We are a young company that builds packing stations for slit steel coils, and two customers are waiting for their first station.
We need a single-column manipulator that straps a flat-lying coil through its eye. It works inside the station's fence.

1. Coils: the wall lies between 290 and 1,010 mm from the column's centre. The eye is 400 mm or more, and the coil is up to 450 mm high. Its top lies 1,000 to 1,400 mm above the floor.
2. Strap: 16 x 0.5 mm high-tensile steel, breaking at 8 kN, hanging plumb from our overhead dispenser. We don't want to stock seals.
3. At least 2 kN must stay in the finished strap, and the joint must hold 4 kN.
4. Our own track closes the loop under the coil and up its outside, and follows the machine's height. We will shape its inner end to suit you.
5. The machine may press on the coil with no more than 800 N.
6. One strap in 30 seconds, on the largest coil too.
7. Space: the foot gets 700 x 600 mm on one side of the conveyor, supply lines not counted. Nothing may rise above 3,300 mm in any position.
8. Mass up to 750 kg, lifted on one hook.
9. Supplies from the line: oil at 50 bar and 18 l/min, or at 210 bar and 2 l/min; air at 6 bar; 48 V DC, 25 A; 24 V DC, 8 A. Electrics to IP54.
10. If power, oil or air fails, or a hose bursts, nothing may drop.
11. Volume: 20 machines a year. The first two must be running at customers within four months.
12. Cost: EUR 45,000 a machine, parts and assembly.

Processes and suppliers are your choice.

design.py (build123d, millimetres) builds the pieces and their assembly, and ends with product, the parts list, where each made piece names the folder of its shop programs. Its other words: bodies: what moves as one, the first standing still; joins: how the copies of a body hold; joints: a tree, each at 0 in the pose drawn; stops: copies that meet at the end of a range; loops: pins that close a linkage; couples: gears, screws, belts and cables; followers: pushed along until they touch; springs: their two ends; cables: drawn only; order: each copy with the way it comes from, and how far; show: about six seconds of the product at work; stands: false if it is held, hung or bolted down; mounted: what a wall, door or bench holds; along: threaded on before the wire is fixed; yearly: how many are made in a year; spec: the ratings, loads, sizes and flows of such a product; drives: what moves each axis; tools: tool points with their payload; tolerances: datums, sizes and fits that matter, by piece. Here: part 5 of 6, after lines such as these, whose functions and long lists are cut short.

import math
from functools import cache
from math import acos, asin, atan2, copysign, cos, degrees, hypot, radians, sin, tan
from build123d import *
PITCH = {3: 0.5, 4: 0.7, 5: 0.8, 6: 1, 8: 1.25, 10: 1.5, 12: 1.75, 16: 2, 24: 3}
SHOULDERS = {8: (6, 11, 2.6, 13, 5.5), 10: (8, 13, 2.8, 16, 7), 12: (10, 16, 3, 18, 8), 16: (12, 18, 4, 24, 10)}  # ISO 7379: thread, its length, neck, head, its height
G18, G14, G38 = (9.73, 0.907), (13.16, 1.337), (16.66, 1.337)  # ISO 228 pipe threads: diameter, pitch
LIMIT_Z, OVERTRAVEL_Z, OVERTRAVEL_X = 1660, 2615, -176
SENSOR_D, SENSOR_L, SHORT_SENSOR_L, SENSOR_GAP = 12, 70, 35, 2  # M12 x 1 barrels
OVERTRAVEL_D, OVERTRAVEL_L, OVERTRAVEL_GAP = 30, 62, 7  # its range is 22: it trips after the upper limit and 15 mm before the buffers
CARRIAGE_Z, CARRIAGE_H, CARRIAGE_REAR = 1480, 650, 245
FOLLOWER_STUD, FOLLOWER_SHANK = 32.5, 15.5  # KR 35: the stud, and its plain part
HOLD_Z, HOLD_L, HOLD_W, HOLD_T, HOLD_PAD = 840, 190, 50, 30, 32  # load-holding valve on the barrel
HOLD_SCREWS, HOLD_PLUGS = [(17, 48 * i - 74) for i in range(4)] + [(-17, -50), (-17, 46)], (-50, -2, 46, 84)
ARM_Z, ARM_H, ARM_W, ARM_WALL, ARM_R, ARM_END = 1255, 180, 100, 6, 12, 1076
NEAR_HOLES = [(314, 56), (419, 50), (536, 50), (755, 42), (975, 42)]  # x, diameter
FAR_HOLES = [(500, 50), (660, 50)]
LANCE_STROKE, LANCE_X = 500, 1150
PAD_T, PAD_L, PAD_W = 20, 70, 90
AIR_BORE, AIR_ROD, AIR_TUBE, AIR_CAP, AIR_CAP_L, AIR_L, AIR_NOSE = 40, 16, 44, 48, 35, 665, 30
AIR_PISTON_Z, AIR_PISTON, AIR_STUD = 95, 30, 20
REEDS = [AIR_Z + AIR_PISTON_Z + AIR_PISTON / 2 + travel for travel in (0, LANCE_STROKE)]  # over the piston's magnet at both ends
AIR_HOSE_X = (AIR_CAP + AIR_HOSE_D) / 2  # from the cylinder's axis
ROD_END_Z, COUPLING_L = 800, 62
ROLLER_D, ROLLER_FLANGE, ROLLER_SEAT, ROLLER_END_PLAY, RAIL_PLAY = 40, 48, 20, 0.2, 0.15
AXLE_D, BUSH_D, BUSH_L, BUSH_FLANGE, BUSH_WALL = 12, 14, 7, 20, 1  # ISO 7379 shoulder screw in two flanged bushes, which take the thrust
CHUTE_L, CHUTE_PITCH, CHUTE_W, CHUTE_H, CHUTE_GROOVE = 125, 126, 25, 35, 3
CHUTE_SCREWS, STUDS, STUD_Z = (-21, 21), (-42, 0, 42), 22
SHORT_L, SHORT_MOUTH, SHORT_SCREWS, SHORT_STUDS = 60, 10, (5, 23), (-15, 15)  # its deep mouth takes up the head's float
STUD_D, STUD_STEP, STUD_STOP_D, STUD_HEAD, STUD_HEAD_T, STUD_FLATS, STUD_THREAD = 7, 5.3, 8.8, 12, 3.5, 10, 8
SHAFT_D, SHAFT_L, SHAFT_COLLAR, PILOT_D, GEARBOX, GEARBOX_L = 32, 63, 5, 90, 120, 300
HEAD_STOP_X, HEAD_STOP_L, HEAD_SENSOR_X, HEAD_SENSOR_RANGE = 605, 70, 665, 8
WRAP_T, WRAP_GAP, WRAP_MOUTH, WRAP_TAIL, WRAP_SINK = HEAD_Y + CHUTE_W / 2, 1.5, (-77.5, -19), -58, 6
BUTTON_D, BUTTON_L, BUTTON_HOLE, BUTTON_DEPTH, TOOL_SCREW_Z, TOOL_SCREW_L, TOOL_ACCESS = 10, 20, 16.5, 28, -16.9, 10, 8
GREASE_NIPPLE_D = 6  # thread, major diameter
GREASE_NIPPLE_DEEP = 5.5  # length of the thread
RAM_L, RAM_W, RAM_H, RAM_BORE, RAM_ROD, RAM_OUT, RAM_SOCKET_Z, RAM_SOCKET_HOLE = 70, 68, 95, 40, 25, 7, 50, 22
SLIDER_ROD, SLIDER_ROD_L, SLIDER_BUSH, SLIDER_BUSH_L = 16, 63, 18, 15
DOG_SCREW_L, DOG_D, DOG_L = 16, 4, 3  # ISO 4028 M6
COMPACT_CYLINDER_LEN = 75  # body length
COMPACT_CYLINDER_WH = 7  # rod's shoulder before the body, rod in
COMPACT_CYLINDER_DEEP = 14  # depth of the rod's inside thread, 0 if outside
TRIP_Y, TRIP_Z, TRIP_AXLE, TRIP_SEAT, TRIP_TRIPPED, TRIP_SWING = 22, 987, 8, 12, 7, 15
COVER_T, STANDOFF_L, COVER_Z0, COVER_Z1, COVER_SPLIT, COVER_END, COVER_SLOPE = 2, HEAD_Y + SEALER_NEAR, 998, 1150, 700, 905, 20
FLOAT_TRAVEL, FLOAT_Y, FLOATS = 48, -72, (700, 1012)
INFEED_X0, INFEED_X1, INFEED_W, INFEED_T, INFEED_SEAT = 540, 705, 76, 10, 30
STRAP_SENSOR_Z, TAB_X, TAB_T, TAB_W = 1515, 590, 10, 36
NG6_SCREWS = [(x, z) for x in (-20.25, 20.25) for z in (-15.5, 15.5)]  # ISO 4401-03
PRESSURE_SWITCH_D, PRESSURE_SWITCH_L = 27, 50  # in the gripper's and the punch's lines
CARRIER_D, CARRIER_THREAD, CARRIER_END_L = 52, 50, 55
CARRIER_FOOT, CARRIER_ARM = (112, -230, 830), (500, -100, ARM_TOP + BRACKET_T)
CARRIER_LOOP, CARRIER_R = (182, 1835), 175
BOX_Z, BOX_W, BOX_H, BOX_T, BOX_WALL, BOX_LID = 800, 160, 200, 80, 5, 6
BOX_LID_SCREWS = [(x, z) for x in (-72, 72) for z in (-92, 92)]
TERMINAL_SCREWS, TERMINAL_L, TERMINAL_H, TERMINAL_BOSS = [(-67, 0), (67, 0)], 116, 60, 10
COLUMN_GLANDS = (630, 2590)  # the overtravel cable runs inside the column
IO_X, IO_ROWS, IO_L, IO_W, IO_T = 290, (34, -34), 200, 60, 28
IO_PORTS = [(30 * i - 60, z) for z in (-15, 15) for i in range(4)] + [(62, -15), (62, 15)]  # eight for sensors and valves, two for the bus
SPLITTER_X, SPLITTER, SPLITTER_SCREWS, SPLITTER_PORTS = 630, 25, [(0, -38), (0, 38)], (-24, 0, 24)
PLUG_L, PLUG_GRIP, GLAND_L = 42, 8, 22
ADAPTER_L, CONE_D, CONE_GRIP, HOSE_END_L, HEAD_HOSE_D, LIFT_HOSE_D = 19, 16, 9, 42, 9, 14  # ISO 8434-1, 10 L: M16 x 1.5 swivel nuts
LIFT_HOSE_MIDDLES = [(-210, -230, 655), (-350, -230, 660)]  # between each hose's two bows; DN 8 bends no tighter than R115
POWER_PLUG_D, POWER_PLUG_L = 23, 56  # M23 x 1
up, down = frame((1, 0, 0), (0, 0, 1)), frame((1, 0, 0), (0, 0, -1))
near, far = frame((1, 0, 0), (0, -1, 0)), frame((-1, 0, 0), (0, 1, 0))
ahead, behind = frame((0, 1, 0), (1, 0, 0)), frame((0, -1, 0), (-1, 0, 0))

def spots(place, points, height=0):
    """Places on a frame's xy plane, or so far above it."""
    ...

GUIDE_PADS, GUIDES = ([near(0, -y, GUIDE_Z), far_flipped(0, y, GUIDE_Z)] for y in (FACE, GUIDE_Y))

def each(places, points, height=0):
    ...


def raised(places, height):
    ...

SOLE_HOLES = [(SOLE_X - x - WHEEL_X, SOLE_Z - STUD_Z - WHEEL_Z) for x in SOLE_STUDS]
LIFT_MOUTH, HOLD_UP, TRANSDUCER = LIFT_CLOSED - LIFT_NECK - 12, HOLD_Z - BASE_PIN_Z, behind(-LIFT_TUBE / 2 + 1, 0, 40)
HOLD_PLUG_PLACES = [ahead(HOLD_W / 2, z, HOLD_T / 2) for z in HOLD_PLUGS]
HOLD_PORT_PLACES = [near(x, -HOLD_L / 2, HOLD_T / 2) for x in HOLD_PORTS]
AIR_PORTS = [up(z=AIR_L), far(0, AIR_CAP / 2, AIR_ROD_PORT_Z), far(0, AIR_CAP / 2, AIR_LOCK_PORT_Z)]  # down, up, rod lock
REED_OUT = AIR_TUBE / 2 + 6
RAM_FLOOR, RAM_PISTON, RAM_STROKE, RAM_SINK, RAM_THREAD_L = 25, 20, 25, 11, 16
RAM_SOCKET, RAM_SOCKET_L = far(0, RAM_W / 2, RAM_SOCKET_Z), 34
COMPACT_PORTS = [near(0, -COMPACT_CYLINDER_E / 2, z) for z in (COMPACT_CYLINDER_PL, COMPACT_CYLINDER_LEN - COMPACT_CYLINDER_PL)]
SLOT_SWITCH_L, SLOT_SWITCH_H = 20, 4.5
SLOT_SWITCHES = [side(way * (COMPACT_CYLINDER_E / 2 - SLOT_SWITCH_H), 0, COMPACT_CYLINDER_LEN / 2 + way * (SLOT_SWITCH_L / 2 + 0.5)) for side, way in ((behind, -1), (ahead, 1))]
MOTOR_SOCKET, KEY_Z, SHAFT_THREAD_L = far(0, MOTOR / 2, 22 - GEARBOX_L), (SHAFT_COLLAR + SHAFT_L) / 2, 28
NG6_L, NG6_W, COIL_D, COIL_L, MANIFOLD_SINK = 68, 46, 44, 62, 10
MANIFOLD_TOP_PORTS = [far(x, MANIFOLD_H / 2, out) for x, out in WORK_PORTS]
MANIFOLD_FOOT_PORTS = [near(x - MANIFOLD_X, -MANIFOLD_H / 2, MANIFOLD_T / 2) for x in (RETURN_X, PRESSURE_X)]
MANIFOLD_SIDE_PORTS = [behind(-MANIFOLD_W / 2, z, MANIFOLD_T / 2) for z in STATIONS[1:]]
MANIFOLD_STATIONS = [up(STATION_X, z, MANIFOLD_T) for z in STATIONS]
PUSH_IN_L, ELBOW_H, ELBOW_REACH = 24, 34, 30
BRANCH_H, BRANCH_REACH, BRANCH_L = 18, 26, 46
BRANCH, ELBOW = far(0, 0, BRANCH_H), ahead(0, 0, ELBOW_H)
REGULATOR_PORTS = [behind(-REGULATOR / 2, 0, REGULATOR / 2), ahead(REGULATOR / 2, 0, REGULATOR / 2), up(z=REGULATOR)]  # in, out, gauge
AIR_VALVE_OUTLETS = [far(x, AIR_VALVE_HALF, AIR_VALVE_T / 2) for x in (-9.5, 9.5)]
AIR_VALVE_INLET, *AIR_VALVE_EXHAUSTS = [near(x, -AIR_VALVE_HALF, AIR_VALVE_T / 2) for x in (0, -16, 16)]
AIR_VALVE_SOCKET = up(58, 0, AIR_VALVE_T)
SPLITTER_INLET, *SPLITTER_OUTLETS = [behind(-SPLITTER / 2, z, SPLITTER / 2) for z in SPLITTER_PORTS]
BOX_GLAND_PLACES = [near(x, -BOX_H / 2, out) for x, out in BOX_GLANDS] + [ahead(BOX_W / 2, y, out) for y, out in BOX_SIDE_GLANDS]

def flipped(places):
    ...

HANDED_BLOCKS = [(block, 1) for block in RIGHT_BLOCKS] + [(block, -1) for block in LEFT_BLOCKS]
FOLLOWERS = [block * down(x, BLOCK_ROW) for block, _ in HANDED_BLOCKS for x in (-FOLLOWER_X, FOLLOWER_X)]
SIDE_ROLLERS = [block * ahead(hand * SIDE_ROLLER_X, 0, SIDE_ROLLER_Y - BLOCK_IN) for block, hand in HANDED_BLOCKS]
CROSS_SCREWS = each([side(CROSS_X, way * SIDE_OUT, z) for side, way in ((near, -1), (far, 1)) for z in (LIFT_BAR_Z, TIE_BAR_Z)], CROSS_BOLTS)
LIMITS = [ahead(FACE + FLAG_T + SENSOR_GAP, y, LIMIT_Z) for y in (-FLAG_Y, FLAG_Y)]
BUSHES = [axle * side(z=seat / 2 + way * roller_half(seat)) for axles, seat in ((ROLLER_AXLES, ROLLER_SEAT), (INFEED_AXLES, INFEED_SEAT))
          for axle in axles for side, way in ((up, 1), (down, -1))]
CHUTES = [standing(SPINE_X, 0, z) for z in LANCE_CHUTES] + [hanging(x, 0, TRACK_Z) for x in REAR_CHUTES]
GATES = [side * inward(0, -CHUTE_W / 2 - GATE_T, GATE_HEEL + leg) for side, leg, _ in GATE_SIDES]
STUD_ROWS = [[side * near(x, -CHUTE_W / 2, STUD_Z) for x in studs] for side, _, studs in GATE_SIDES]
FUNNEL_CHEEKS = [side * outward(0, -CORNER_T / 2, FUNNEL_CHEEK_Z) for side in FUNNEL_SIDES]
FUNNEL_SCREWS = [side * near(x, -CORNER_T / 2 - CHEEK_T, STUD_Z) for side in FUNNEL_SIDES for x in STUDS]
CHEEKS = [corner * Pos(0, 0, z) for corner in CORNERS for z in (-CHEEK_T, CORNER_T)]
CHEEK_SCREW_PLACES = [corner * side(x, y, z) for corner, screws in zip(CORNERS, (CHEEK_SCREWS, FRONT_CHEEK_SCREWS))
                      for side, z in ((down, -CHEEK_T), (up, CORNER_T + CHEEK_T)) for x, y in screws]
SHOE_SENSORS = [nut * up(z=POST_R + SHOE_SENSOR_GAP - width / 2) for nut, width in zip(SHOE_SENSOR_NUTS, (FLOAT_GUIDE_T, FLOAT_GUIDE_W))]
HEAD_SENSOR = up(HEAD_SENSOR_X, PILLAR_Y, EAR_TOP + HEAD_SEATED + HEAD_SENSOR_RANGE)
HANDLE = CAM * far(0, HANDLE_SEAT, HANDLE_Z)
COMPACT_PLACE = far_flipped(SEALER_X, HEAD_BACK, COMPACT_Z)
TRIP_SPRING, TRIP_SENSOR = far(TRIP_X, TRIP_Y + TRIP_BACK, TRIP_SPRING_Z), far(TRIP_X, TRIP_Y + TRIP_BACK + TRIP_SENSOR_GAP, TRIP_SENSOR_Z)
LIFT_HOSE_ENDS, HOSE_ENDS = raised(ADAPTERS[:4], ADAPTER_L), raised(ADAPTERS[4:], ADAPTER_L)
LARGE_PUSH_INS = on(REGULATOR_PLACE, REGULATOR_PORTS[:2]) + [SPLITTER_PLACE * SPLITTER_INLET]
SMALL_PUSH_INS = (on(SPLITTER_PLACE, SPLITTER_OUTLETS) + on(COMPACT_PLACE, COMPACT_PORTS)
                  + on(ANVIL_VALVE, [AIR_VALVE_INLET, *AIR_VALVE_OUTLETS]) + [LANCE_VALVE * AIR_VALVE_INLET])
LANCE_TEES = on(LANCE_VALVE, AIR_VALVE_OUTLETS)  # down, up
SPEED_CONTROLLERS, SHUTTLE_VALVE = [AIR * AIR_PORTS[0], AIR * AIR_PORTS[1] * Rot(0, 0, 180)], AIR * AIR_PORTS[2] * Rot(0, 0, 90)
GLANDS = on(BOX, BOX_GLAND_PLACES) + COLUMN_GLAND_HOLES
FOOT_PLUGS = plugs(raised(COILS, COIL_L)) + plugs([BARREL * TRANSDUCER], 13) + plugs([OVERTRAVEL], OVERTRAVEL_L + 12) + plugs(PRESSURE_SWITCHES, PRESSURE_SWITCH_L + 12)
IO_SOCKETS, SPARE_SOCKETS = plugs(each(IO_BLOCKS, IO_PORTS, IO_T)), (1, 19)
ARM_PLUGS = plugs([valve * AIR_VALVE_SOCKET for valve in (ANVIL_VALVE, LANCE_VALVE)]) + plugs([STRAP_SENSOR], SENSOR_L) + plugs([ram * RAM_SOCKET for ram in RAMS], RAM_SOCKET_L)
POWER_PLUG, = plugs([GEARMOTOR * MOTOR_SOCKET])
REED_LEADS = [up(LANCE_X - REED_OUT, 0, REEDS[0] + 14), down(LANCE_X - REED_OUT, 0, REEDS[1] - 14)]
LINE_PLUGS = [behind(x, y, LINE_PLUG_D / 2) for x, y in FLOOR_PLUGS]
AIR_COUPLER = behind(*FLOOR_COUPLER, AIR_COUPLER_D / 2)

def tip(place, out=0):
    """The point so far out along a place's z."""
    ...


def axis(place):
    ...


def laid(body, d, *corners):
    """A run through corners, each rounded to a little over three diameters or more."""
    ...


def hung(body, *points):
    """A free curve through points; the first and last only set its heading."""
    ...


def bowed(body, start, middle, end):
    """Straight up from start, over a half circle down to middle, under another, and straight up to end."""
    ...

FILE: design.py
def carrier(across=0, side=0, reach=0):
    """The carrier's line, or that of a lead inside it, from the shelf over the loop to the arm."""
    (x0, y0, z0), (x1, y1, z1) = CARRIER_FOOT, CARRIER_ARM
    rise = [(x0, y0, z0 + 45), (x0, y0, z0 + 140), (x0 - 4, y0, 1250), (62, y0, 1500), (22, y0, 1700)]
    loop = [(CARRIER_LOOP[0] - CARRIER_R * cos(radians(a)), y0 + max(a - 90, 0) / 2, CARRIER_LOOP[1] + CARRIER_R * sin(radians(a))) for a in range(0, 151, 30)]
    run = hung("frame", (x0, y0, z0), *rise, *loop, (410, -160, 1750), (x1 - 18, y1 - 10, 1520), (x1, y1, z1 + 45), (x1, y1, z1))
    run[-1][2] = [0, 0, -1]
    for i, point in enumerate(run):
        (x, y, z), (dx, _, dz) = point[1:]
        point[:2] = "frame" if i < 3 else "carriage", [round(x + across * dz, 1), y + side, round(z - across * dx, 1)]
    return run


def cable(d, finish, *runs):
    return {"d": d, "finish": finish, "through": [point for run in runs for point in run]}


def afloat(lead, first=0, last=0):
    """So many of its first and last points ride with the head; the free run beyond them takes up the float."""
    count = len(lead["through"])
    return {**lead, "through": [["head" if i < first or i >= count - last else body, *rest] for i, (body, *rest) in enumerate(lead["through"])]}


def through_carrier(d, finish, across, side, before, drop, after):
    (x0, y0, z0), (x1, y1, z1) = CARRIER_FOOT, CARRIER_ARM
    x0, x1, y0, y1 = x0 + across, x1 - across, y0 + side, y1 + side
    return cable(d, finish, laid("frame", d, *before, (x0, y0, z0 - 70), (x0, y0, z0 - 10)), carrier(across, side),
                 laid("carriage", d, (x1, y1, z1 + 5), (x1, y1, drop), *after))


def leaving(place, length, lead=45):
    return tip(place, length), tip(place, length + lead)


def entering(place, length, lead=45):
    return tip(place, length + lead), tip(place, length)


def from_box(i, drop):
    """From a terminal, down through its gland."""
    return tip(GLANDS[i], TERMINAL_H / 2 - BOX_H / 2), tip(GLANDS[i], drop)


def near_hole(i, y, dx=0, dz=0):
    return NEAR_HOLES[i][0] + dx, y, ARM_Z + dz


def far_hole(i, y, dx=0, dz=0):
    return FAR_HOLES[i][0] + dx, y, ARM_Z + dz


def to_io(i, *via):
    return *via, *entering(IO_SOCKETS[i], PLUG_END, 40)


def coil_loops(y, radius):
    return [(-30 - radius * sin(radians(45 * i)), y - 1.6 * i, 460 + radius * cos(radians(45 * i))) for i in range(9)]


PLUG_END, TUBE_IN, HOSE_IN = PLUG_L - PLUG_GRIP, 8, HOSE_END_L - 18
GREY, BLACK = "light grey plastic", "black rubber"

# Supplies, all from the line's cabinet and power unit, where they are fused and the two-channel stop circuit cuts 48 V and the valves' 24 V:
#   oil, 18 l/min at 50 bar to lift, 2 l/min at 210 bar to seal
#                          -> ball valve -> manifold -> lift valve (reduced to 40 bar) -> load-holding valve -> lift cylinder
#                                                    -> two head valves, each with a pressure switch -> carrier -> gripper and punch cylinders
#                             the return runs open to the tank, through a screw union that the pressure hose doesn't fit
#   air 6 bar              -> regulator -> carrier -> splitter -> lance and anvil valves -> their cylinders. Without current both valves vent both ports.
#                             Either of the lance's lines opens its rod lock through the shuttle valve; vented, the lock's springs hold the lance.
#                             A vented cylinder starts with a pulse against its travel, which fills the side that its throttle meters
#   48 V DC, 25 A          -> power trunk, 6-pole plug -> junction box -> carrier -> M23 plug -> feed gearmotor (driver, limited to 25 A, and encoder inside;
#                             its bus is in the same cable; it tensions at a crawl, and draws no more then)
#   24 V DC, 8 A, and bus  -> signal trunk, 19-pole plug -> junction box -> four oil valve coils (1.3 A each), two pressure switches, lift transducer, overtravel switch,
#                             and through the carrier to the upper IO block: two limit switches, strap sensor, two reed switches, two air valves;
#                             on to the lower one: two shoe sensors, head sensor, stop sensor, two anvil switches, the gripper's and the punch's position sensors (analogue)
# The shoe's sensors slow the lift to 20 mm/s, and the head sensor stops it. The stop sensor ends the feed and fires the gripper.
# The wheel pulls once the lift has raised the head clear and the gripper stands at 11.5 mm with 190 bar; the joint counts as sealed and cut once the punch stands on its heels, at 22 mm with 190 bar.
# The tools come down only with the anvil home, the anvil leaves only with both tools up, and the lift rises only with the anvil out,
# but for one step before tensioning: it then lifts the head just clear of the coil, which would otherwise bear the strap's pull too.
CABLES = [
    cable(CARRIER_D, "black plastic", carrier()),
    # oil
    *[cable(LIFT_HOSE_D, BLACK, bowed("frame", tip(start, HOSE_IN), middle, tip(end, HOSE_IN)))
      for start, middle, end in zip(LIFT_HOSE_ENDS[2:], LIFT_HOSE_MIDDLES, LIFT_HOSE_ENDS[:2])],
    afloat(through_carrier(HEAD_HOSE_D, BLACK, 11, 7, leaving(HOSE_ENDS[0], HOSE_IN, 60), ARM_Z + 10,
                           [near_hole(1, -93, 6, 10), near_hole(1, -10, 6, 10), (520, -25, ARM_Z + 10), (610, -25, ARM_Z + 10), *entering(HOSE_ENDS[2], HOSE_IN, 102)]), last=4),
    afloat(through_carrier(HEAD_HOSE_D, BLACK, 11, -7, leaving(HOSE_ENDS[1], HOSE_IN, 60), ARM_Z - 6,
                           [near_hole(1, -107, 6, -6), near_hole(1, -10, 6, -6), (520, -25, ARM_Z - 6), (770, -25, ARM_Z - 6), *entering(HOSE_ENDS[3], HOSE_IN, 86)]), last=6),
    # air
    cable(10, "#2f62b8 plastic", hung("frame", tip(AIR_COUPLER, 20), tip(AIR_COUPLER), (-220, -335, 14), (-60, -290, 130), (55, -262, 320), (60, -258, 500), (-63, -255, 620),
                                      (-260, -250, 652), (-438, -245, 554), (-558, -245, 370), (-557, -255, 170), (-440, -272, 30), (-263, -278, 20), (-91, -270, 120),
                                      (42, -275, 302), (76, -272, 533), (-25, -240, 710), (-140, -195, 815), (-240, -150, 770), (-262, -135, 680),
                                      *entering(LARGE_PUSH_INS[0], TUBE_IN, 40), tip(LARGE_PUSH_INS[0]))),
    through_carrier(10, BLACK, -12, 0, [*leaving(LARGE_PUSH_INS[1], TUBE_IN, 60), (-30, -200, 660)], ARM_Z + SPLITTER_PORTS[0], entering(LARGE_PUSH_INS[2], TUBE_IN, 35)),
    cable(6, BLACK, laid("carriage", 6, *leaving(SMALL_PUSH_INS[0], TUBE_IN, 70), near_hole(2, -22, 4, 0), far_hole(1, -22, -8, 10), far_hole(1, 85, -8, 10),
                         (690, 85, 1325), *entering(SMALL_PUSH_INS[4], TUBE_IN, 50))),
    cable(6, BLACK, laid("carriage", 6, *leaving(SMALL_PUSH_INS[1], TUBE_IN, 16), near_hole(2, -64, -6, 10), near_hole(2, -18, -6, 10), far_hole(1, -18, 8, 10), far_hole(1, 100, 8, 10),
                         (840, 100, 1185), *entering(SMALL_PUSH_INS[7], TUBE_IN, 50))),
    afloat(cable(6, BLACK, laid("carriage", 6, *leaving(SMALL_PUSH_INS[5], TUBE_IN, 50), (762, 150, 1178), (798, 150, 1125), *entering(SMALL_PUSH_INS[2], TUBE_IN, 50))), last=4),
    afloat(cable(6, BLACK, laid("carriage", 6, *leaving(SMALL_PUSH_INS[6], TUBE_IN, 42), (800, 190, 1190), (798, 190, 1100), *entering(SMALL_PUSH_INS[3], TUBE_IN, 45))), last=10),
    # the lance's tubes run round the far tip angle, and the long one rises ahead of the cylinder
    cable(6, BLACK, laid("carriage", 6, *leaving(LANCE_TEES[0], BRANCH_L - 16, 40), (1010, 154, 1324), (1186, 154, 1324), (1186, 146, 1440), (LANCE_X + AIR_HOSE_X, 0, 1500),
                         (LANCE_X + AIR_HOSE_X, 0, 1950), *entering(SPEED_CONTROLLERS[0] * ELBOW, ELBOW_REACH - 15, 42))),
    cable(6, BLACK, laid("carriage", 6, *leaving(LANCE_TEES[1], BRANCH_L - 16, 40), (985, 164, 1312), (1210, 164, 1312), (1210, 130, 1436),
                         *entering(SPEED_CONTROLLERS[1] * ELBOW, ELBOW_REACH - 15, 45))),
    cable(6, BLACK, laid("carriage", 6, *leaving(LANCE_TEES[0] * BRANCH, BRANCH_REACH - 16, 85), (1200, 154, 1298), (1200, 130, 1380),
                         *entering(SHUTTLE_VALVE * BRANCH, BRANCH_REACH - 16, 40))),
    cable(6, BLACK, laid("carriage", 6, *leaving(LANCE_TEES[1] * BRANCH, BRANCH_REACH - 16, 105), (1176, 174, 1286), (1176, 174, 1380), *entering(SHUTTLE_VALVE, BRANCH_L - 16, 50))),
    # trunks, coiled on the foot
    cable(10, GREY, laid("frame", 10, *from_box(5, 90), (150, 150, 620), (130, 0, 800), (125, -130, 770)),
          hung("frame", (130, -100, 780), (95, -225, 670), *coil_loops(-234, 138), (-215, -262, 560), (-350, -285, 380), (-370, -318, 130),
               *entering(LINE_PLUGS[0], 0, -65), tip(LINE_PLUGS[0], 20))),
    cable(10, GREY, laid("frame", 10, *from_box(0, 110), (165, 115, 600), (145, 0, 770), (140, -130, 745)),
          hung("frame", (145, -100, 755), (125, -200, 665), *coil_loops(-220, 152), (-200, -238, 590), (-340, -248, 490), (-480, -270, 265), (-620, -295, 60),
               *entering(LINE_PLUGS[1], 0, -50), tip(LINE_PLUGS[1], 20))),
    # motor and bus
    afloat(through_carrier(10, BLACK, -2, 13, [*from_box(6, 70), (135, 160, 650), (150, -120, 690)], ARM_Z + 10,
                           [near_hole(1, -87, -10, 10), near_hole(1, 10, -10, 10), far_hole(0, 10, 0, -8), far_hole(0, 150, 0, -8), *entering(POWER_PLUG, POWER_PLUG_L, 100)]), last=4),
    through_carrier(6, BLACK, -2, -13, [*from_box(1, 80), (135, 124, 630), (140, -130, 670)], ARM_Z - 45,
                    to_io(9, (430, -135, ARM_Z - 45), near_hole(1, -100, -10, -8), near_hole(1, 22, -10, -8), far_hole(0, 22, -8, 10), far_hole(0, 215, -8, 10), (270, 215, 1304))),
    cable(6, BLACK, laid("carriage", 6, *to_io(18, *leaving(IO_SOCKETS[8], PLUG_END, 40)))),
    # valve coils, pressure switches, transducer and overtravel switch
    cable(5, BLACK, laid("frame", 5, *from_box(2, 125), (120, 124, 575), (205, 0, 560), *entering(FOOT_PLUGS[1], PLUG_END, 35))),
    *[cable(5, BLACK, laid("frame", 5, *from_box(gland, 110), (-125, y, 590), (-118, 0, 580), (-160, -90, 560), (-185, -150, z), *entering(FOOT_PLUGS[plug], PLUG_END, 30)))
      for gland, y, plug, z in ((3, 124, 0, 530), (8, 156, 2, 510), (9, 156, 3, 490))],
    *[cable(5, BLACK, laid("frame", 5, tip(GLANDS[gland], (TERMINAL_L - BOX_W) / 2), tip(GLANDS[gland], out), *via, *entering(FOOT_PLUGS[plug], PLUG_END, 22)))
      for gland, out, plug, via in ((10, 50, 6, [(-118, 0, 625), (-175, -90, 572), (-195, -130, 488)]), (11, 62, 7, [(-130, 0, 630), (-187, -90, 580), (-212, -160, 500), (-165, -160, 432)]))],
    cable(5, BLACK, laid("frame", 5, *from_box(4, 130), (-130, 135, 565), (-230, 60, 520), (-300, 20, 220), *entering(FOOT_PLUGS[4], PLUG_END, 35))),
    cable(5, BLACK, laid("frame", 5, *from_box(7, BOX_Z - BOX_H / 2 - COLUMN_GLANDS[0]), tip(GLANDS[12], -45), tip(GLANDS[13], -45), tip(GLANDS[13], 55),
                         (-150, 45, 2705), *entering(FOOT_PLUGS[5], PLUG_END, 30))),
    # sensors and air valves, to the upper IO block
    cable(4, BLACK, laid("carriage", 4, *to_io(3, *leaving(LIMITS[0], SHORT_SENSOR_L, 22), (170, 125, LIMIT_Z - 10), (244, 175, 1380)))),
    cable(4, BLACK, laid("carriage", 4, *to_io(7, *leaving(LIMITS[1], SHORT_SENSOR_L, 32), (185, 110, 1600), (255, 150, 1390)))),
    cable(4, BLACK, laid("carriage", 4, *to_io(6, *leaving(ARM_PLUGS[2], PLUG_END, 35), (705, 60, 1440), (650, 85, 1340), (390, 175, 1345)))),
    cable(4, BLACK, laid("carriage", 4, *to_io(0, *leaving(ARM_PLUGS[0], PLUG_END, 35), (600, 150, 1285)))),
    cable(4, BLACK, laid("carriage", 4, *to_io(4, *leaving(ARM_PLUGS[1], PLUG_END, 50)))),
    cable(4, BLACK, laid("carriage", 4, *to_io(2, *leaving(REED_LEADS[0], 0, 20), (LANCE_X - REED_OUT, 50, REEDS[0] + 20), (1122, 66, 1346), (1040, 110, 1344), (960, 178, 1332), (900, 182, 1300), (370, 190, 1285)))),
    cable(4, BLACK, laid("carriage", 4, *to_io(5, *leaving(REED_LEADS[1], 0, 25), (LANCE_X - REED_OUT, 42, 1900), (1085, 45, 1650), (1104, 58, 1352), (1030, 100, 1350), (930, 186, 1338), (400, 200, 1320)))),
    # the head's and the shoe's sensors, to the lower one, over the gearmotor and outside the release handle
    afloat(cable(4, BLACK, laid("carriage", 4, *to_io(10, *leaving(ARM_PLUGS[3], PLUG_END, 40), (735, 150, 1160)))), first=7),
    afloat(cable(4, BLACK, laid("carriage", 4, *to_io(11, *leaving(ARM_PLUGS[4], PLUG_END, 110), (750, 215, 1160), (400, 215, 1170)))), first=6),
    cable(4, BLACK, laid("carriage", 4, *to_io(12, *leaving(SHOE_SENSORS[0], SHORT_SENSOR_L, 22), (FLOATS[0], 6, 1215), (600, 26, 1235), far_hole(0, 24, 11, 9), far_hole(0, 190, 11, 9), (340, 225, 1215)))),
    cable(4, BLACK, laid("carriage", 4, *to_io(13, *leaving(HEAD_SENSOR, SENSOR_L, 20), (600, 140, 1236), (500, 245, 1228), (300, 245, 1195)))),
    cable(4, BLACK, laid("carriage", 4, *to_io(14, *leaving(SHOE_SENSORS[1], SHORT_SENSOR_L, 33), (922, 110, 1150), (860, 150, 1215)))),
    afloat(cable(4, BLACK, laid("carriage", 4, *to_io(15, *leaving(TRIP_SENSOR, SHORT_SENSOR_L, 60), (860, 165, 1205), (400, 185, 1225)))), first=7),
    afloat(cable(3, BLACK, laid("carriage", 3, *to_io(16, *leaving(COMPACT_PLACE * SLOT_SWITCHES[0], SLOT_SWITCH_H, 13), (755, 165, 1010), (722, 170, 1150), (380, 200, 1215)))), first=10),
    afloat(cable(3, BLACK, laid("carriage", 3, *to_io(17, *leaving(COMPACT_PLACE * SLOT_SWITCHES[1], SLOT_SWITCH_H, 35), (850, 225, 1175), (340, 205, 1228)))), first=7),
]


# ---------------------------------------------------------------- Pieces

BLUE, ORANGE, DARK = "#151d42 paint", "#e2621b paint", "#2e2b2b paint"
ZINC, BRIGHT, BLACKENED = "zinc steel", "bright steel", "blackened steel"
S235, S355, C45, ALLOY_STEEL, O1, ALUMINIUM = "mild steel S235", "structural steel S355", "steel C45", "alloy steel 42CrMo4", "tool steel O1", "aluminium 6061-T6"
WEAR_STEEL, STAINLESS = "wear steel 450 HB", ("stainless steel 304", "stainless steel")


def thread(male, d, pitch, places, length, start=0):
    """Threads that run from each place along its -z."""
    return [{"male": male, "d": d, "pitch": pitch, "from": [round(v, 2) for v in tip(p, -start)], "to": [round(v, 2) for v in tip(p, -length)]} for p in places]


def stud(d, pitch, length):
    return thread(True, d, pitch, [up()], length)


def tapped(d, places, depth, pitch=None):
    return thread(False, d, pitch or PITCH[d], places, depth)


def ported(size, places, depth):
    return thread(False, *size, places, depth)


def socket(places, stub=12, d=SENSOR_D):
    return thread(True, d, 1, raised(places, stub), PLUG_GRIP + 2)


def unit(name, material, finish, grams, *threads):
    return {"bought": name, "material": material, "finish": finish, "grams": grams, **({"threads": sum(threads, [])} if threads else {})}


MADE = {
    "Base plate": (S235, BLUE), "Column": (S355, BLUE), "Front gusset": (S235, BLUE), "Rear gusset": (S235, BLUE), "Column cap": (S235, BLUE),
    "Base lug": (S355, BLUE), "Guide pad": (S235, BLUE), "Eye plate": (S355, BLUE), "Guide bar": (C45, "#77726a steel"), "Stop block": (S235, BLUE), "Limit flag": (S235, BLUE), "Service prop": (S235, ORANGE),
    "Overtravel bracket": (S235, BLUE), "Carrier shelf": (S235, BLUE), "Regulator plate": (S235, BLUE), "Cylinder pin": (ALLOY_STEEL, BLACKENED),
    "Pin plate": (S235, ZINC), "Return pipe": (S355, ZINC), "Pressure pipe": (S355, ZINC), "Pressure elbow": (S355, ZINC), "Pipe clamp": (S235, BLUE),
    "Side plate": (S235, ORANGE), "Front plate": (S235, ORANGE), "Cross bar": (S235, DARK), "Rod lug": (S355, DARK), "Right roller block": (C45, BLACKENED),
    "Left roller block": (C45, BLACKENED), "Roller shim": STAINLESS, "Clamp plate": (S235, ORANGE), "Carrier guard": (S235, ORANGE),
    "Arm flange": (S235, ORANGE), "Arm tube": (S355, ORANGE), "Arm gusset": (S235, ORANGE), "Tip angle": (S235, ORANGE), "Rear hanger": (S235, ORANGE),
    "Front hanger": (S235, ORANGE), "Head lug": (S235, ORANGE), "Float pad": (S235, ORANGE), "Carrier plate": (S235, ORANGE), "Hand hole cover": (ALUMINIUM, "aluminium"),
    "Infeed base": (S235, ORANGE), "Infeed upright": (S235, ORANGE), "Sensor tab": (S235, ORANGE), "Strap tube": (S235, ORANGE),
    "Infeed roller": ("stainless steel 303", "stainless steel"),
    "Roller plate": (S235, ORANGE), "Tip shim": STAINLESS, "Lance roller": (C45, BLACKENED), "Cylinder pad": (S235, ORANGE), "Extension rod": ("stainless steel 303", "stainless steel"),
    "Lance rail": (C45, ZINC), "Lance spine": (ALUMINIUM, ORANGE), "Lance tip": (S235, ORANGE),
    "Strap chute": (C45, ORANGE), "Short chute": (C45, ORANGE), "Strap gate": STAINLESS, "Short gate": STAINLESS, "Sole gate": STAINLESS,
    "Gate stud": ("free-cutting steel 11SMnPb30", ZINC), "Gate spring": STAINLESS, "Corner core": (WEAR_STEEL, BLACKENED), "Corner cheek": (S235, ZINC),
    "Front corner core": (WEAR_STEEL, BLACKENED), "Front corner cheek": (S235, ZINC), "Lance funnel": (WEAR_STEEL, BLACKENED), "Funnel cheek": (S235, ZINC),
    "Contact shoe": (ALUMINIUM, "#d5d5d2 paint"), "Float post": (ALUMINIUM, "#e2621b anodised aluminium"), "Float guide": ("acetal (POM)", "white plastic"),
    "Sensor guide": ("acetal (POM)", "#e2621b plastic"), "Float spring": ("spring steel", BLACKENED),
    "Head bracket": (C45, BLACKENED), "Head pillar": (ALLOY_STEEL, BRIGHT), "Head slide": (C45, BLACKENED), "Head ear": (C45, BLACKENED),
    "Head plate": (S235, "grey paint"), "Feed wheel": ("case-hardening steel 16MnCr5", BLACKENED), "Wheel retainer": (C45, BLACKENED), "Pinch lever": (C45, BLACKENED),
    "Lever axle": (ALLOY_STEEL, BLACKENED), "Axle retainer": (C45, BLACKENED), "Roller pin": ("hardened shaft steel", BLACKENED), "Pinch spring": ("spring steel", BLACKENED),
    "Spring cup": (C45, BLACKENED), "Spring seat": (S235, BLACKENED), "Release cam": (ALLOY_STEEL, BLACKENED), "Cam spacer": (C45, BLACKENED),
    "Wrap guide": (WEAR_STEEL, BLACKENED), "Strap stripper": (WEAR_STEEL, BLACKENED), "Tool guide": (C45, BLACKENED), "Keeper": (ALLOY_STEEL, BLACKENED),
    "Strap gripper": (O1, BRIGHT), "Sealing punch": (O1, BRIGHT), "Anvil": (O1, BRIGHT), "Carrier shim": STAINLESS, "Anvil carrier": (C45, BLACKENED), "Anvil yoke": (S235, BLACKENED),
    "Strap stop": (WEAR_STEEL, BLACKENED), "Stop spring": STAINLESS,
    "Feed cover": ("steel DC01", "#77797b paint"), "Sealer cover": ("steel DC01", "#525456 paint"),
    "Carrier rod": (ALLOY_STEEL, BRIGHT),
}

PLANNED_THREADS = {"Sensor tab": tapped(SENSOR_D, [up(z=TAB_T)], TAB_T, 1), "Gate stud": thread(True, 5, PITCH[5], [up()], STUD_THREAD, 1.5),
                   "Strap chute": tapped(5, [near(x, -CHUTE_W / 2, STUD_Z) for x in STUDS], CHUTE_W),
                   "Short chute": tapped(5, [near(x, -CHUTE_W / 2, STUD_Z) for x in SHORT_STUDS], CHUTE_W),
                   **{name: tapped(5, [up(*hole, WRAP_T)], STUD_THREAD + 3) for name, hole in zip(("Wrap guide", "Strap stripper"), SOLE_HOLES)}}

STANDARD = {
    "Eye plate bolt": "ISO4017 M16x50", "Guide screw": "ISO10642 M10x40", "Stop bolt": "ISO4017 M12x70", "Prop screw": "ISO4762 M8x40", "Flag screw": "ISO10642 M6x20",
    "Bracket screw": "ISO4762 M8x16", "Pin plate screw": "ISO4762 M6x16", "Holding valve screw": "ISO4762 M6x40", "Cross bar screw": "ISO4762 M10x35", "Roller block screw": "ISO4762 M8x40",
    "Long dowel": "ISO2338 12x60", "Guard screw": "ISO4762 M6x16", "Short dowel": "ISO2338 12x36", "Arm washer": "ISO7089 M16", "Arm bolt": "ISO4017 M16x40",
    "Infeed screw": "ISO4762 M6x16", "Tip bolt": "ISO4017 M10x30", "Pad screw": "ISO4762 M8x35", "Rod nut": "ISO7040 M12", "Lance tip screw": "ISO4762 M8x35",
    "Striker bolt": "ISO4017 M8x55", "Striker nut": "ISO7040 M8", "Chute screw": "ISO10642 M6x45", "Cheek screw with thread lock": "ISO7380 M5x10", "Track screw": "ISO4762 M6x40",
    "Funnel screw": "ISO4762 M5x10", "Shoe pin": "ISO2338 10x30", "Float stop screw": "ISO4762 M6x8", "Float guide screw": "ISO10642 M6x25", "Head screw": "ISO4762 M12x60",
    "Head slide screw": "ISO10642 M10x35", "Head ear screw": "ISO4762 M8x70", "Hand hole screw": "ISO10642 M6x16", "Plumb bolt": "ISO4017 M10x110", "Plumb nut": "ISO4032 M10",
    "Gap screw": "ISO4026 M8x45", "Gap nut": "ISO4032 M8", "Keeper dowel": "ISO2338 6x24", "Carrier stop screw with thread lock": "ISO4762 M8x16",
    "Gearbox screw": "ISO4762 M8x30", "Wheel screw": "ISO4762 M12x30", "Axle screw": "ISO4762 M12x30", "Lever screw": "ISO4762 M10x20", "Jack screw": "ISO4026 M16x30",
    "Seat screw": "ISO4762 M8x35", "Handle stop pin": "ISO2338 8x45", "Wrap guide screw": "ISO4762 M5x60", "Tool guide screw": "ISO4762 M10x35",
    "Keeper screw": "ISO4762 M10x35", "Block cylinder screw": "ISO4762 M8x100", "Tool screw": "ISO4026 M6x10", "Pipe clamp screw": "ISO4762 M8x70",
    "Anvil screw": "ISO7380 M8x20", "Anvil rod screw": "ISO4762 M8x30", "Anvil cylinder screw": "ISO4762 M5x90", "Cover screw": "ISO7380 M6x12",
    "Manifold screw": "ISO4762 M8x60", "Oil valve screw": "ISO4762 M5x50", "Regulator plate screw": "ISO4762 M8x20", "Regulator screw": "ISO4762 M5x60",
    "Splitter screw": "ISO4762 M5x30", "Air valve screw": "ISO4762 M3x25", "Carrier plate screw with thread lock": "ISO4762 M6x10", "Box screw": "ISO4762 M6x16",
    "Terminal rail screw": "ISO4762 M5x10", "Lid screw": "ISO4762 M5x16", "IO block screw": "ISO4762 M5x16", "Sensor nut": "ISO4035 M12x1",
}

LIFT_CYLINDER = "hydraulic cylinder 50/30 x 820, eye ends for 25 mm pins, 180 bar, with position encoder (magnetostrictive)"
LANCE_CYLINDER = "round air cylinder 40 x 500, magnetic piston, 754 N at 6 bar, with air cushions at both ends (2.3 J), spring-applied rod lock (1400 N) and two reed switches as position sensors"
ANVIL_CYLINDER = "compact air cylinder 40 x 30, inside thread M8, magnetic piston, with two reed switches as position sensors"
BLOCK_CYLINDER = "hydraulic block cylinder 40/25 x 25, spring return, 250 bar, with an analogue position sensor over the whole stroke (0.05 mm) on an M12 socket, 24 V"
FEED_MOTOR = "servo gear motor 48 V 1100 W, 100 N m at 100 rpm, 300 N m peak, with encoder, driver and planetary gearbox 30:1 for 10 kN radial load, IP54"
PINCH_BEARING = "yoke track roller bearing NUTR 15, 15 x 35 x 19"
CAM_FOLLOWER, YOKE_ROLLER = "cam follower bearing KR 35 PP, M16 x 1.5", "yoke track roller bearing NATR 12 PP, 12 x 32 x 15"
LIFT_VALVE = "proportional oil valve 4/3, ISO 4401-03, 24 V 30 W, with pressure reducer"
HEAD_VALVE = "solenoid oil valve 3/2, ISO 4401-03, 24 V 30 W, with a 0.5 mm orifice in P"
BALL_COCK, JUNCTION = "high-pressure ball valve DN 10, 315 bar, 16 mm cutting-ring ends", "die-cast junction box 160 x 200 x 86, IP65"
LINED = "mild steel strip with sintered bronze and PTFE lining"
PROXIMITY = "inductive proximity sensor M12 x 1, 4 mm range, 24 V, "


def shoulder(d, length, grams):
    m, reach, neck, *_ = SHOULDERS[d]
    return unit(f"shoulder screw {d} x {length}, M{m}, ISO 7379, 12.9", "alloy steel 12.9", BLACKENED, grams, thread(True, m, PITCH[m], [up()], reach, neck))


def hose_end(size, grams):
    return unit(f"swaged hose end {size}, 24 degree cone with swivel nut M16 x 1.5, 250 bar", "steel", ZINC, grams, tapped(CONE_D, [down(z=-CONE_GRIP)], CONE_GRIP, 1.5))


def sensor(length, grams, lead):
    return unit(PROXIMITY + lead, "brass", "nickel", grams, thread(True, SENSOR_D, 1, [up(z=length)], length))


UNITS = {
    "Lifting eye": unit("eye bolt DIN580 M24, 1800 kg, steel C15E", "forged steel C15E", BLACKENED, 809, stud(24, 3, 36)),
    "End buffer": unit("polyurethane stop buffer 25 x 20 M6, 95 Shore A, stud 18 mm and tapped hole", "polyurethane rubber, 95 Shore A", BLACK, 25, stud(6, 1, 18)),
    "Lift cylinder barrel": unit(LIFT_CYLINDER, "steel", "black paint", 13000, tapped(6, spots(behind(-HOLD_PAD, 0, HOLD_UP), HOLD_SCREWS), 11), socket([TRANSDUCER], 13)),
    "Lift cylinder rod": unit(LIFT_CYLINDER, "steel, hard chromed", "chrome", 6900),
    "Load-holding valve": unit("double counterbalance valve block G1/4, 210 bar", "steel", "black paint", 1900, ported(G14, HOLD_PLUG_PLACES + HOLD_PORT_PLACES, 13)),
    "Screw plug": unit("screw plug DIN908 G1/4, steel, hexagon socket 6", S235, ZINC, 16, stud(*G14, 12)),
    "Cam follower stud": unit(CAM_FOLLOWER, "bearing steel 100Cr6", BRIGHT, 90, thread(True, 16, 1.5, [up()], FOLLOWER_STUD, FOLLOWER_SHANK)),
    "Cam follower ring": unit(CAM_FOLLOWER, "bearing steel 100Cr6", BRIGHT, 80),
    "Yoke roller sleeve": unit(YOKE_ROLLER, "bearing steel 100Cr6", BRIGHT, 20),
    "Yoke roller ring": unit(YOKE_ROLLER, "bearing steel 100Cr6", BRIGHT, 48),
    "Pinch roller sleeve": unit(PINCH_BEARING, "bearing steel 100Cr6", BRIGHT, 32), "Pinch roller ring": unit(PINCH_BEARING, "bearing steel 100Cr6", BRIGHT, 67),
    "Overtravel switch": unit("inductive proximity sensor M30 x 1.5, 22 mm range, 24 V, with socket", "brass", "nickel", 130,
                              thread(True, OVERTRAVEL_D, 1.5, [up(z=OVERTRAVEL_L)], OVERTRAVEL_L), socket([up(z=OVERTRAVEL_L)])),
    "Overtravel nut": unit("thin nut M30 x 1.5 for a sensor's barrel", "brass", "nickel", 17, tapped(OVERTRAVEL_D, [down()], 5, 1.5)),
    "Strap sensor": sensor(SENSOR_L, 30, "with socket"), **{name: sensor(SHORT_SENSOR_L, 18, "with lead") for name in ("Limit switch", "Shoe sensor", "Stop sensor")},
    "Head sensor": unit("inductive proximity sensor M12 x 1, 8 mm range, semi-flush, 24 V, with lead", "brass", "nickel", 30, thread(True, SENSOR_D, 1, [up(z=SENSOR_L)], SENSOR_L)),
    "Infeed axle": shoulder(AXLE_D, INFEED_SEAT, 49), "Roller axle": shoulder(AXLE_D, ROLLER_SEAT, 40), "Stop axle": shoulder(TRIP_AXLE, TRIP_SEAT, 11.9),
    "Tool button": shoulder(BUTTON_D, BUTTON_L, 26.6), "Head stop screw": shoulder(SLIDER_ROD, HEAD_STOP_L, 155.5),
    "Roller bush": unit("flanged composite bush 12 x 14 x 7, flange 20", LINED, "tin-plated steel", 3.35),
    **{name: unit("wrapped composite bush 16 x 18 x 15", LINED, "tin-plated steel", 6.01) for name in ("Carrier bush", "Head stop bush")},
    "Pillar bush": unit("wrapped composite bush 30 x 34 x 20", LINED, "tin-plated steel", 30.16),
    "Gap pin": unit("hardened dowel pin 12 m6 x 40, steel, ISO 8734", "hardened steel, 60 HRC", "ground steel", 35.51),
    "Grease nipple": unit("grease nipple M6, DIN 71412 A, straight", ZINC, ZINC, 3.1, stud(GREASE_NIPPLE_D, 1, GREASE_NIPPLE_DEEP)),
    "Lever washer": unit("large or penny washer ISO7093 M10, 30 x 2.5, zinc steel", "steel", ZINC, 12.17),
    "Carrier stop washer": unit("large or penny washer ISO7093 M8, 24 x 2, zinc steel", "steel", ZINC, 6.23),
    "Carrier rod set screw": unit("dog-point socket set screw M6 x 16, ISO 4028, 45H, with thread lock", "steel", BLACKENED, 2.2, stud(6, PITCH[6], DOG_SCREW_L - DOG_L)),
    "Release handle": unit("gear lever handle 12 x 160, M10 stud, ball knob 32", "steel and phenolic", BLACKENED, 155, stud(10, PITCH[10], 14)),
    "Nose shim": unit("shim ring 30 x 42 x 1, steel, DIN 988", "steel strip, cold rolled", BRIGHT, 5.3),
    "Lance cylinder barrel": unit(LANCE_CYLINDER, "stainless steel 304 and aluminium", "stainless steel", 1900, stud(AIR_NOSE, 1.5, PAD_T), ported(G18, AIR_PORTS, 7)),
    "Lance cylinder rod": unit(LANCE_CYLINDER, "stainless steel", "chrome", 1100, stud(12, 1.25, AIR_STUD)),
    "Reed switch": unit(LANCE_CYLINDER, "PA6", "black plastic", 8),
    "Cable tie": unit("nylon tie 4.8 x 200, cut off", "PA6", "black plastic", 1),
    "Rod coupling": unit("self-aligning rod coupling M12 x 1.25 to M12", "steel", ZINC, 180, tapped(12, [down()], 17), tapped(12, [up(z=COUPLING_L)], 22, 1.25)),
    "Feed gearmotor": unit(FEED_MOTOR, "aluminium and steel", "black paint", 10500, socket([MOTOR_SOCKET], d=POWER_PLUG_D)),
    "Feed gearmotor shaft": unit(FEED_MOTOR, "steel", BRIGHT, 1300, tapped(12, [up(z=SHAFT_L)], SHAFT_THREAD_L)),
    "Wheel key": unit("parallel key DIN6885 A 10 x 8 x 50, steel C45", C45, BRIGHT, 30.05),
    "Block cylinder body": unit(BLOCK_CYLINDER, "steel", BLACKENED, 2800, ported(G14, [up(z=RAM_H)], 13), socket([RAM_SOCKET], RAM_SOCKET_L)),
    "Block cylinder rod": unit(BLOCK_CYLINDER, "steel", "chrome", 410, tapped(8, [down()], RAM_THREAD_L)),
    "Anvil cylinder body": unit(ANVIL_CYLINDER, "aluminium", "aluminium", 391, ported(G18, COMPACT_PORTS, 7.5)),
    "Anvil cylinder rod": unit(ANVIL_CYLINDER, "stainless steel", "stainless steel", 52, tapped(8, [up(z=COMPACT_CYLINDER_LEN + COMPACT_CYLINDER_WH)], COMPACT_CYLINDER_DEEP)),
    "Anvil switch": unit(ANVIL_CYLINDER, "PA6", "black plastic", 2),
    "Cover standoff": unit("hexagon standoff M6 x 75, male 10", "steel", ZINC, 49, stud(6, 1, 10), tapped(6, [up(z=STANDOFF_L)], 14)),
    "Oil manifold": unit("bar manifold ISO 4401-03, three stations with gauge ports, 210 bar", "aluminium", "aluminium", 2200, tapped(5, each(MANIFOLD_STATIONS, NG6_SCREWS), 10),
                         ported(G14, MANIFOLD_TOP_PORTS + MANIFOLD_SIDE_PORTS, 13), ported(G38, MANIFOLD_FOOT_PORTS, 13)),
    "Lift valve": unit(LIFT_VALVE, "cast iron", "light grey paint", 850), "Head valve": unit(HEAD_VALVE, "cast iron", "light grey paint", 850),
    "Lift valve coil": unit(LIFT_VALVE, "pa6 over copper", "black plastic", 450, socket([up(z=COIL_L)])),
    "Head valve coil": unit(HEAD_VALVE, "pa6 over copper", "black plastic", 450, socket([up(z=COIL_L)])),
    "Pressure switch": unit("oil pressure switch G1/4, 50 to 250 bar, set to 190, 24 V, with M12 socket", "steel", ZINC, 130, stud(*G14, 12), socket([up(z=PRESSURE_SWITCH_L)])),
    "Port adapter": unit("male stud union G1/4 to 10 L, ISO 8434-1, 315 bar", "steel", ZINC, 32, stud(*G14, 11), thread(True, CONE_D, 1.5, [up(z=ADAPTER_L)], 11)),
    "Hose end": hose_end("DN 4 for 9 mm hose", 45), "Lift hose end": hose_end("DN 8 for 14 mm hose", 60),
    "Pipe union": unit("cutting-ring union G3/8 to 16 mm tube, ISO 8434-1", "steel", ZINC, 90, stud(*G38, 12)),
    "Ball valve": unit(BALL_COCK, "steel", ZINC, 400), "Ball valve lever": unit(BALL_COCK, "steel", "chrome", 90),
    "Oil coupler": unit("flat-face coupler nipple ISO 16028, size 10, 16 mm cutting-ring end", "steel", ZINC, 110),
    "Return union": unit("straight reducing union 16 mm tube to 18 L, ISO 8434-1, open bore", "steel", ZINC, 120),
    "Air regulator": unit("filter regulator G1/4, 0.5 to 10 bar", "aluminium", "black paint", 380, ported(G14, REGULATOR_PORTS, 14)),
    "Pressure gauge": unit("back-entry pressure gauge 63, 0 to 10 bar, G1/4", "brass and steel", "white", 120, stud(*G14, 11)),
    "Air splitter": unit("air distributor block G1/4 to 2 x G1/8", "aluminium", "aluminium", 125, ported(G14, [SPLITTER_INLET], 13), ported(G18, SPLITTER_OUTLETS, 13)),
    "Air valve": unit("solenoid air valve 5/3, centre exhausted, both pilots on one M12 socket, G1/8 ports, 24 V 3 W", "aluminium", "aluminium", 120, socket([AIR_VALVE_SOCKET]),
                      ported(G18, AIR_VALVE_OUTLETS + AIR_VALVE_EXHAUSTS + [AIR_VALVE_INLET], 8)),
    "Large push-in fitting": unit("all-metal push-in fitting G1/4 for 10 mm tube, 16 bar", "brass", "nickel", 29, stud(*G14, 7)),
    "Small push-in fitting": unit("all-metal push-in fitting G1/8 for 6 mm tube, 16 bar", "brass", "nickel", 18, stud(*G18, 6)),
    "Exhaust throttle": unit("exhaust throttle with silencer G1/8", "brass", "brass", 14, stud(*G18, 6)),
    "Silencer": unit("silencer G1/8, sintered bronze", "brass", "brass", 8, stud(*G18, 6)),
    "Speed controller": unit("one-way flow control elbow G1/8, 6 mm tube, 10 bar", "brass and PBT", "nickel", 45, stud(*G18, 6)),
    "Push-in tee": unit("push-in run tee G1/8 for 6 mm tube, 16 bar", "brass", "nickel", 32, stud(*G18, 6)),
    "Shuttle valve": unit("shuttle valve (OR), outlet G1/8, two inlets for 6 mm tube, 10 bar", "brass", "nickel", 36, stud(*G18, 6)),
    "Air coupler": unit("air coupler plug DN 7.2, 10 mm hose", "brass", "nickel", 60),
    "Carrier end": unit("end fitting M50 x 1.5 for flexible cable carrier 52", "PA6", "black plastic", 60, stud(CARRIER_THREAD, 1.5, 16)),
    "Carrier nut": unit("locknut M50 x 1.5", "PA6", "black plastic", 12, tapped(CARRIER_THREAD, [down()], 9, 1.5)),
    "Junction box": unit(JUNCTION, "aluminium A380", "grey paint", 1150, tapped(5, spots(up(), BOX_LID_SCREWS, BOX_T), 14),
                         tapped(5, spots(up(), TERMINAL_SCREWS, TERMINAL_BOSS), 7.5), tapped(16, BOX_GLAND_PLACES, BOX_WALL, 1.5)),
    "Box lid": unit("lid with gasket for junction box 160 x 200", "aluminium A380", "grey paint", 500),
    "Terminal row": unit("double-deck terminal blocks 4 mm2, 32 A, on DIN rail 35", "PA6 and brass", "light grey plastic", 520),
    "Cable gland": unit("cable gland M16 x 1.5, cable 4 to 10 mm, nylon, IP68", "PA6", "light grey plastic", 7, stud(16, 1.5, 8)),
    "Hose grommet": unit("open grommet for a 32 mm hole in 6 mm plate, oil-proof", "rubber NBR", BLACK, 7),
    "Cable grommet": unit("open grommet for a 50 mm hole in 6 mm plate, oil-proof", "rubber NBR", BLACK, 12),
    "IO block": unit("fieldbus IO module, 8 x M12 and bus in and out, 24 V, IP67", "PA6-GF30", "dark grey plastic", 420, socket(spots(up(), IO_PORTS, IO_T))),
    "Plug": unit("circular cable plug M12, keyed, straight", "PA6 and brass", "black plastic", 12, tapped(SENSOR_D, [down(z=-PLUG_GRIP)], PLUG_GRIP, 1)),
    "Port cap": unit("screw cap M12 for an unused socket", "PA6", "black plastic", 1, tapped(SENSOR_D, [down(z=-PLUG_GRIP)], PLUG_GRIP, 1)),
    "Motor plug": unit("circular cable plug M23, keyed, straight, 30 A with four signal pins", "zinc and PA6", "nickel", 95, tapped(POWER_PLUG_D, [down(z=-PLUG_GRIP)], PLUG_GRIP, 1)),
    "Line plug": unit("circular cable plug M23, power insert, 6 poles, 30 A", "zinc and PA6", "#e4e0d4 plastic", 130),
    "Signal plug": unit("circular cable plug M23, signal insert, 19 poles, 10 A, keyed against the power socket", "zinc and PA6", "#e4e0d4 plastic", 130),
}


def folder(name):
    shared = {"Base lug": "Cylinder lug", "Rod lug": "Cylinder lug", "Axle retainer": "Wheel retainer", "Stop spring": "Gate spring"}
    return shared.get(name, name).lower().replace(" ", "_")


PIECES = {
    **{name: {"folder": folder(name), "material": material, "finish": finish, **({"threads": PLANNED_THREADS[name]} if name in PLANNED_THREADS else {})}
       for name, (material, finish) in MADE.items()},
    **{name: {"bought": size, **({"finish": ZINC} if size.startswith(("ISO4762", "ISO7380")) else {})} for name, size in STANDARD.items()},
    **UNITS,
}


# ---------------------------------------------------------------- Bodies, joints and order

def n(name, first=1, last=None):
    """The names of copies first to last."""
    return [f"{name}-{i}" for i in range(first, (last or first) + 1)]


def one(*names):
    return [f"{name}-1" for name in names]


UP, DOWN, NEAR, FAR, AHEAD, BEHIND = [0, 0, 1], [0, 0, -1], [0, -1, 0], [0, 1, 0], [1, 0, 0], [-1, 0, 0]
GATE_NAMES = n("Strap gate", 1, 2 * len(CHUTES)) + n("Short gate", 1, 2) + one("Sole gate")
CHUTE_NAMES = n("Strap chute", 1, len(CHUTES)) + one("Short chute", "Wrap guide")
GATE_NUMBERS = range(1, len(GATES) + 1)


def put(names, way=None, travel=60):
    return {"put": names, **({"from": list(way), "travel": travel} if way else {})}


def put_along(names, places, travel=60):
    """One step for each way that the places point."""
    ways = dict.fromkeys(axis(p) for p in places)
    return [put([name for name, p in zip(names, places) if axis(p) == way], way, travel) for way in ways]


def group(name, steps, way=None, travel=60, path=None):
    return [{"group": name, "steps": steps}, {"put": ["@" + name], "path": path} if path else put(["@" + name], way, travel)]


def names_in(steps, but="@"):
    return [name for step in steps for name in (names_in(step["steps"]) if "group" in step else step["put"]) if not name.startswith(("@", but))]


def first_stud(k):
    return 1 + sum(len(row) for row in STUD_ROWS[:k - 1])


def gate_steps(k):
    first, last, way = first_stud(k), first_stud(k + 1) - 1, axis(STUD_ROWS[k - 1][0])
    return [put([GATE_NAMES[k - 1]], way, 20), put(n("Gate spring", first, last), way, 20), put(n("Gate stud", first, last), way, 35)]


def chute_steps(i):
    return [put([CHUTE_NAMES[i - 1]]), *gate_steps(2 * i - 1), *gate_steps(2 * i)]


def corner_steps(i, name):
    return [put(one(f"{name} core")), *put_along(n(f"{name} cheek", 1, 2), flipped(CHEEKS[2 * i - 2:2 * i - 1]) + CHEEKS[2 * i - 1:2 * i], 10),
            *put_along(n("Cheek screw with thread lock", 4 * i - 3, 4 * i), CHEEK_SCREW_PLACES[4 * i - 4:4 * i], 15)]


def bushed(name, i, k):
    """Roller i of its kind, with pair k of the bushes."""
    return [put(n(name, i)), *put_along(n("Roller bush", 2 * k - 1, 2 * k), BUSHES[2 * k - 2:2 * k], 10)]


def block_steps(i):
    block, hand = HANDED_BLOCKS[i - 1]
    inward = axis(FOLLOWERS[2 * i - 1])
    return [put(n("Right roller block", i) if hand > 0 else n("Left roller block", i - 2)),
            put(n("Yoke roller sleeve", i) + n("Yoke roller ring", i), inward, 40), put(n("Long dowel", i), axis(SIDE_ROLLERS[i - 1]), 70),
            *[put(n("Cam follower stud", k) + n("Cam follower ring", k), inward, 40) for k in (2 * i - 1, 2 * i)]]


def ram_steps(i):
    return [put(n("Block cylinder body", i) + n("Block cylinder rod", i)), put(n("Tool button", i), DOWN, 20), put(n("Port adapter", 6 + i), UP, 20)]


def slider_steps(i):
    return [put(n("Anvil carrier", i)), put(n("Carrier bush", 2 * i), FAR, 35), put(n("Carrier bush", 2 * i - 1), FAR, 20)]


COLUMN_WELDMENT = [put(one("Base plate")), put(one("Column"), UP, 20), put(n("Base lug", 1, 2), UP, 20), put(n("Front gusset", 1, 2), UP, 20),
                   put(n("Rear gusset", 1, 2), UP, 20), put(one("Column cap"), UP, 20), *put_along(n("Guide pad", 1, 2), GUIDE_PADS, 20)]
CARRIAGE = [
    *group("carriage weldment", [put(one("Front plate")), put(n("Side plate", 1), NEAR, 20), put(n("Side plate", 2), FAR, 20)]),
    *group("lift bar", [put(n("Cross bar", 1)), put(n("Rod lug", 1, 2), DOWN, 20)], BEHIND, 120), put(n("Cross bar", 2), BEHIND, 120),
    *put_along(n("Cross bar screw", 1, 16), CROSS_SCREWS),
    *[step for i, (block, _) in enumerate(HANDED_BLOCKS, 1) for step in (
        *group(f"roller block {i}", block_steps(i), UP if block.position.Z > CARRIAGE_Z else DOWN, 160), put(n("Roller shim", i), UP if block.position.Z > CARRIAGE_Z else DOWN, 160),
        put(n("Clamp plate", i), axis(block), 20), put(n("Roller block screw", 6 * i - 5, 6 * i), axis(block)))],
    put(one("Carrier guard"), NEAR, 20), put(n("Guard screw", 1, 2), NEAR, 30),
    put(n("Short dowel", 1, 2), AHEAD, 30), put(n("Limit switch", 1, 2), AHEAD, 40), put(n("Sensor nut", 1, 2), AHEAD, 30),
]
ARM_WELDMENT = [put(one("Arm tube")), put(one("Arm flange"), BEHIND, 20), put(n("Arm gusset", 1, 2), UP, 20), put(n("Tip angle", 1), NEAR, 20),
                put(n("Tip angle", 2), FAR, 20), put(one("Head lug"), FAR, 20), put(n("Float pad", 1, 2), DOWN, 20), put(one("Rear hanger", "Front hanger"), DOWN, 20)]
TRACKS = [
    *[step for i in (5, 6, 7) for step in group(f"chute {i}", chute_steps(i), DOWN, 20)],
    *[step for i, name in enumerate(("Corner", "Front corner"), 1) for step in group(f"corner {i}", corner_steps(i, name), DOWN, 20)],
    put(n("Track screw", 1, 10), UP, 45),
]
SEALER_STEPS = [
    put(one("Tool guide")), put(n("Carrier rod", 1, 2), FAR, 30), put(n("Carrier rod set screw", 1, 2), DOWN, 40),
    *group("gripper cylinder", ram_steps(1), UP, 50), *group("punch cylinder", ram_steps(2), UP, 50), put(n("Block cylinder screw", 1, 8), UP, 120),
    put(one("Strap gripper"), DOWN, 80), put(one("Sealing punch"), DOWN, 80), put(n("Tool screw", 1, 2), NEAR, 45),
    put(n("Keeper dowel", 1, 2), DOWN, 30), put(one("Keeper"), DOWN, 30), put(n("Keeper screw", 1, 5), DOWN, 50), put(n("Grease nipple", 1, 2), NEAR, 15),
]
ANVIL_STEPS = [put(one("Anvil")), put(n("Carrier shim", 1, 2), UP, 10), *group("anvil carrier 1", slider_steps(1), UP, 10), *group("anvil carrier 2", slider_steps(2), UP, 10), put(one("Anvil yoke"), UP, 10),
               put(n("Anvil screw", 1, 6), DOWN, 30)]
HEAD_STEPS = [
    put(one("Head plate")), put(n("Handle stop pin", 1, 2), FAR, 30), put(one("Gap pin"), NEAR, 30),
    *group("head slide", [put(one("Head slide")), put(n("Pillar bush", 1), DOWN, 25), put(n("Pillar bush", 2), UP, 25)], FAR, 20), put(n("Head slide screw", 1, 4), NEAR, 45),
    put(one("Head ear"), FAR, 20), put(n("Head ear screw", 1, 2), FAR, 80), put(one("Feed gearmotor", "Feed gearmotor shaft"), FAR, 80), put(n("Gearbox screw", 1, 4), FAR, 40),
    {"put": one("Wheel key"), "path": [[6, 0, 0], [0, -70, 0]]}, put(one("Feed wheel"), NEAR, 70), put(one("Wheel retainer"), NEAR, 10), put(one("Wheel screw"), NEAR, 35),
    put(one("Wrap guide"), NEAR), put(n("Wrap guide screw", 1, 3), NEAR, 70),
    put(one("Lever axle"), NEAR, 40), put(one("Axle retainer"), FAR, 40), put(one("Axle screw"), FAR, 40),
    put(one("Release cam"), NEAR, 80), put(one("Cam spacer"), FAR, 40), put(one("Release handle"), axis(HANDLE), 25),
    *group("pinch lever", [put(one("Pinch lever")), put(one("Pinch roller sleeve", "Pinch roller ring"), AHEAD, 40), put(one("Roller pin"), NEAR, 65),
                           put(one("Gap screw"), BEHIND, 45), put(one("Gap nut"), BEHIND, 20)], NEAR, 70),
    put(one("Lever washer"), NEAR, 10), put(one("Lever screw"), NEAR, 30),
    # the spring goes in slack, and the jack screw then sets it
    put(one("Pinch spring"), BEHIND, 30), put(one("Spring cup"), BEHIND, 60), put(one("Spring seat"), NEAR), put(n("Seat screw", 1, 2), FAR, 45), put(one("Jack screw"), BEHIND, 40),
    *group("sealer", SEALER_STEPS, NEAR, 160), put(n("Tool guide screw", 1, 2), FAR, 45), put(one("Strap stripper"), NEAR), put(n("Wrap guide screw", 4), NEAR, 70), *gate_steps(len(GATES)),
    put(one("Stop spring"), NEAR, 30), put(one("Strap stop"), AHEAD, 30), put(one("Stop axle"), AHEAD, 30), put(one("Stop sensor"), FAR, 30), put(n("Sensor nut", 6), FAR, 30),
    put(one("Anvil cylinder body", "Anvil cylinder rod") + n("Anvil switch", 1, 2), FAR, 20), put(n("Anvil cylinder screw", 1, 4), FAR, 100), put(n("Small push-in fitting", 3, 4), UP, 15),
    *group("anvil", ANVIL_STEPS, FAR, 180), put(n("Carrier stop washer", 1, 2), FAR, 10), put(n("Carrier stop screw with thread lock", 1, 2), FAR, 30), put(one("Anvil rod screw"), FAR, 40),
    put(n("Cover standoff", 1, 3), NEAR, 20),
]
BRACKET_STEPS = [put(one("Head bracket")), put(one("Head pillar"), UP, 210), put(one("Head stop bush"), DOWN, 20), put(one("Head sensor"), UP, 70), put(n("Sensor nut", 7), UP, 20)]
SHOE = [put(one("Contact shoe")), put(n("Float post", 1, 2), UP, 40), put(n("Shoe pin", 1, 2), NEAR, 40), put(one("Float guide", "Sensor guide"), UP, 80),
        put(n("Float stop screw", 1, 2), FAR, 25), put(n("Float spring", 1, 2), UP, 140),
        *put_along(n("Shoe sensor", 1, 2), SHOE_SENSORS, 20), *put_along(n("Sensor nut", 4, 5), SHOE_SENSORS, 40)]
FUNNEL = [put(one("Lance funnel")), *put_along(n("Funnel cheek", 1, 2), FUNNEL_CHEEKS, 10), *put_along(n("Funnel screw", 1, 6), FUNNEL_SCREWS, 15)]
LANCE = [put(one("Lance rail")), put(one("Lance spine"), BEHIND, 10),
         *[step for i in (1, 2, 3, 4) for step in group(f"chute {i}", chute_steps(i), BEHIND, 20)], *group("funnel", FUNNEL, BEHIND, 20), put(n("Chute screw", 1, 10), AHEAD, 50),
         put(one("Lance tip"), AHEAD), put(n("Lance tip screw", 1, 2), AHEAD, 45)]
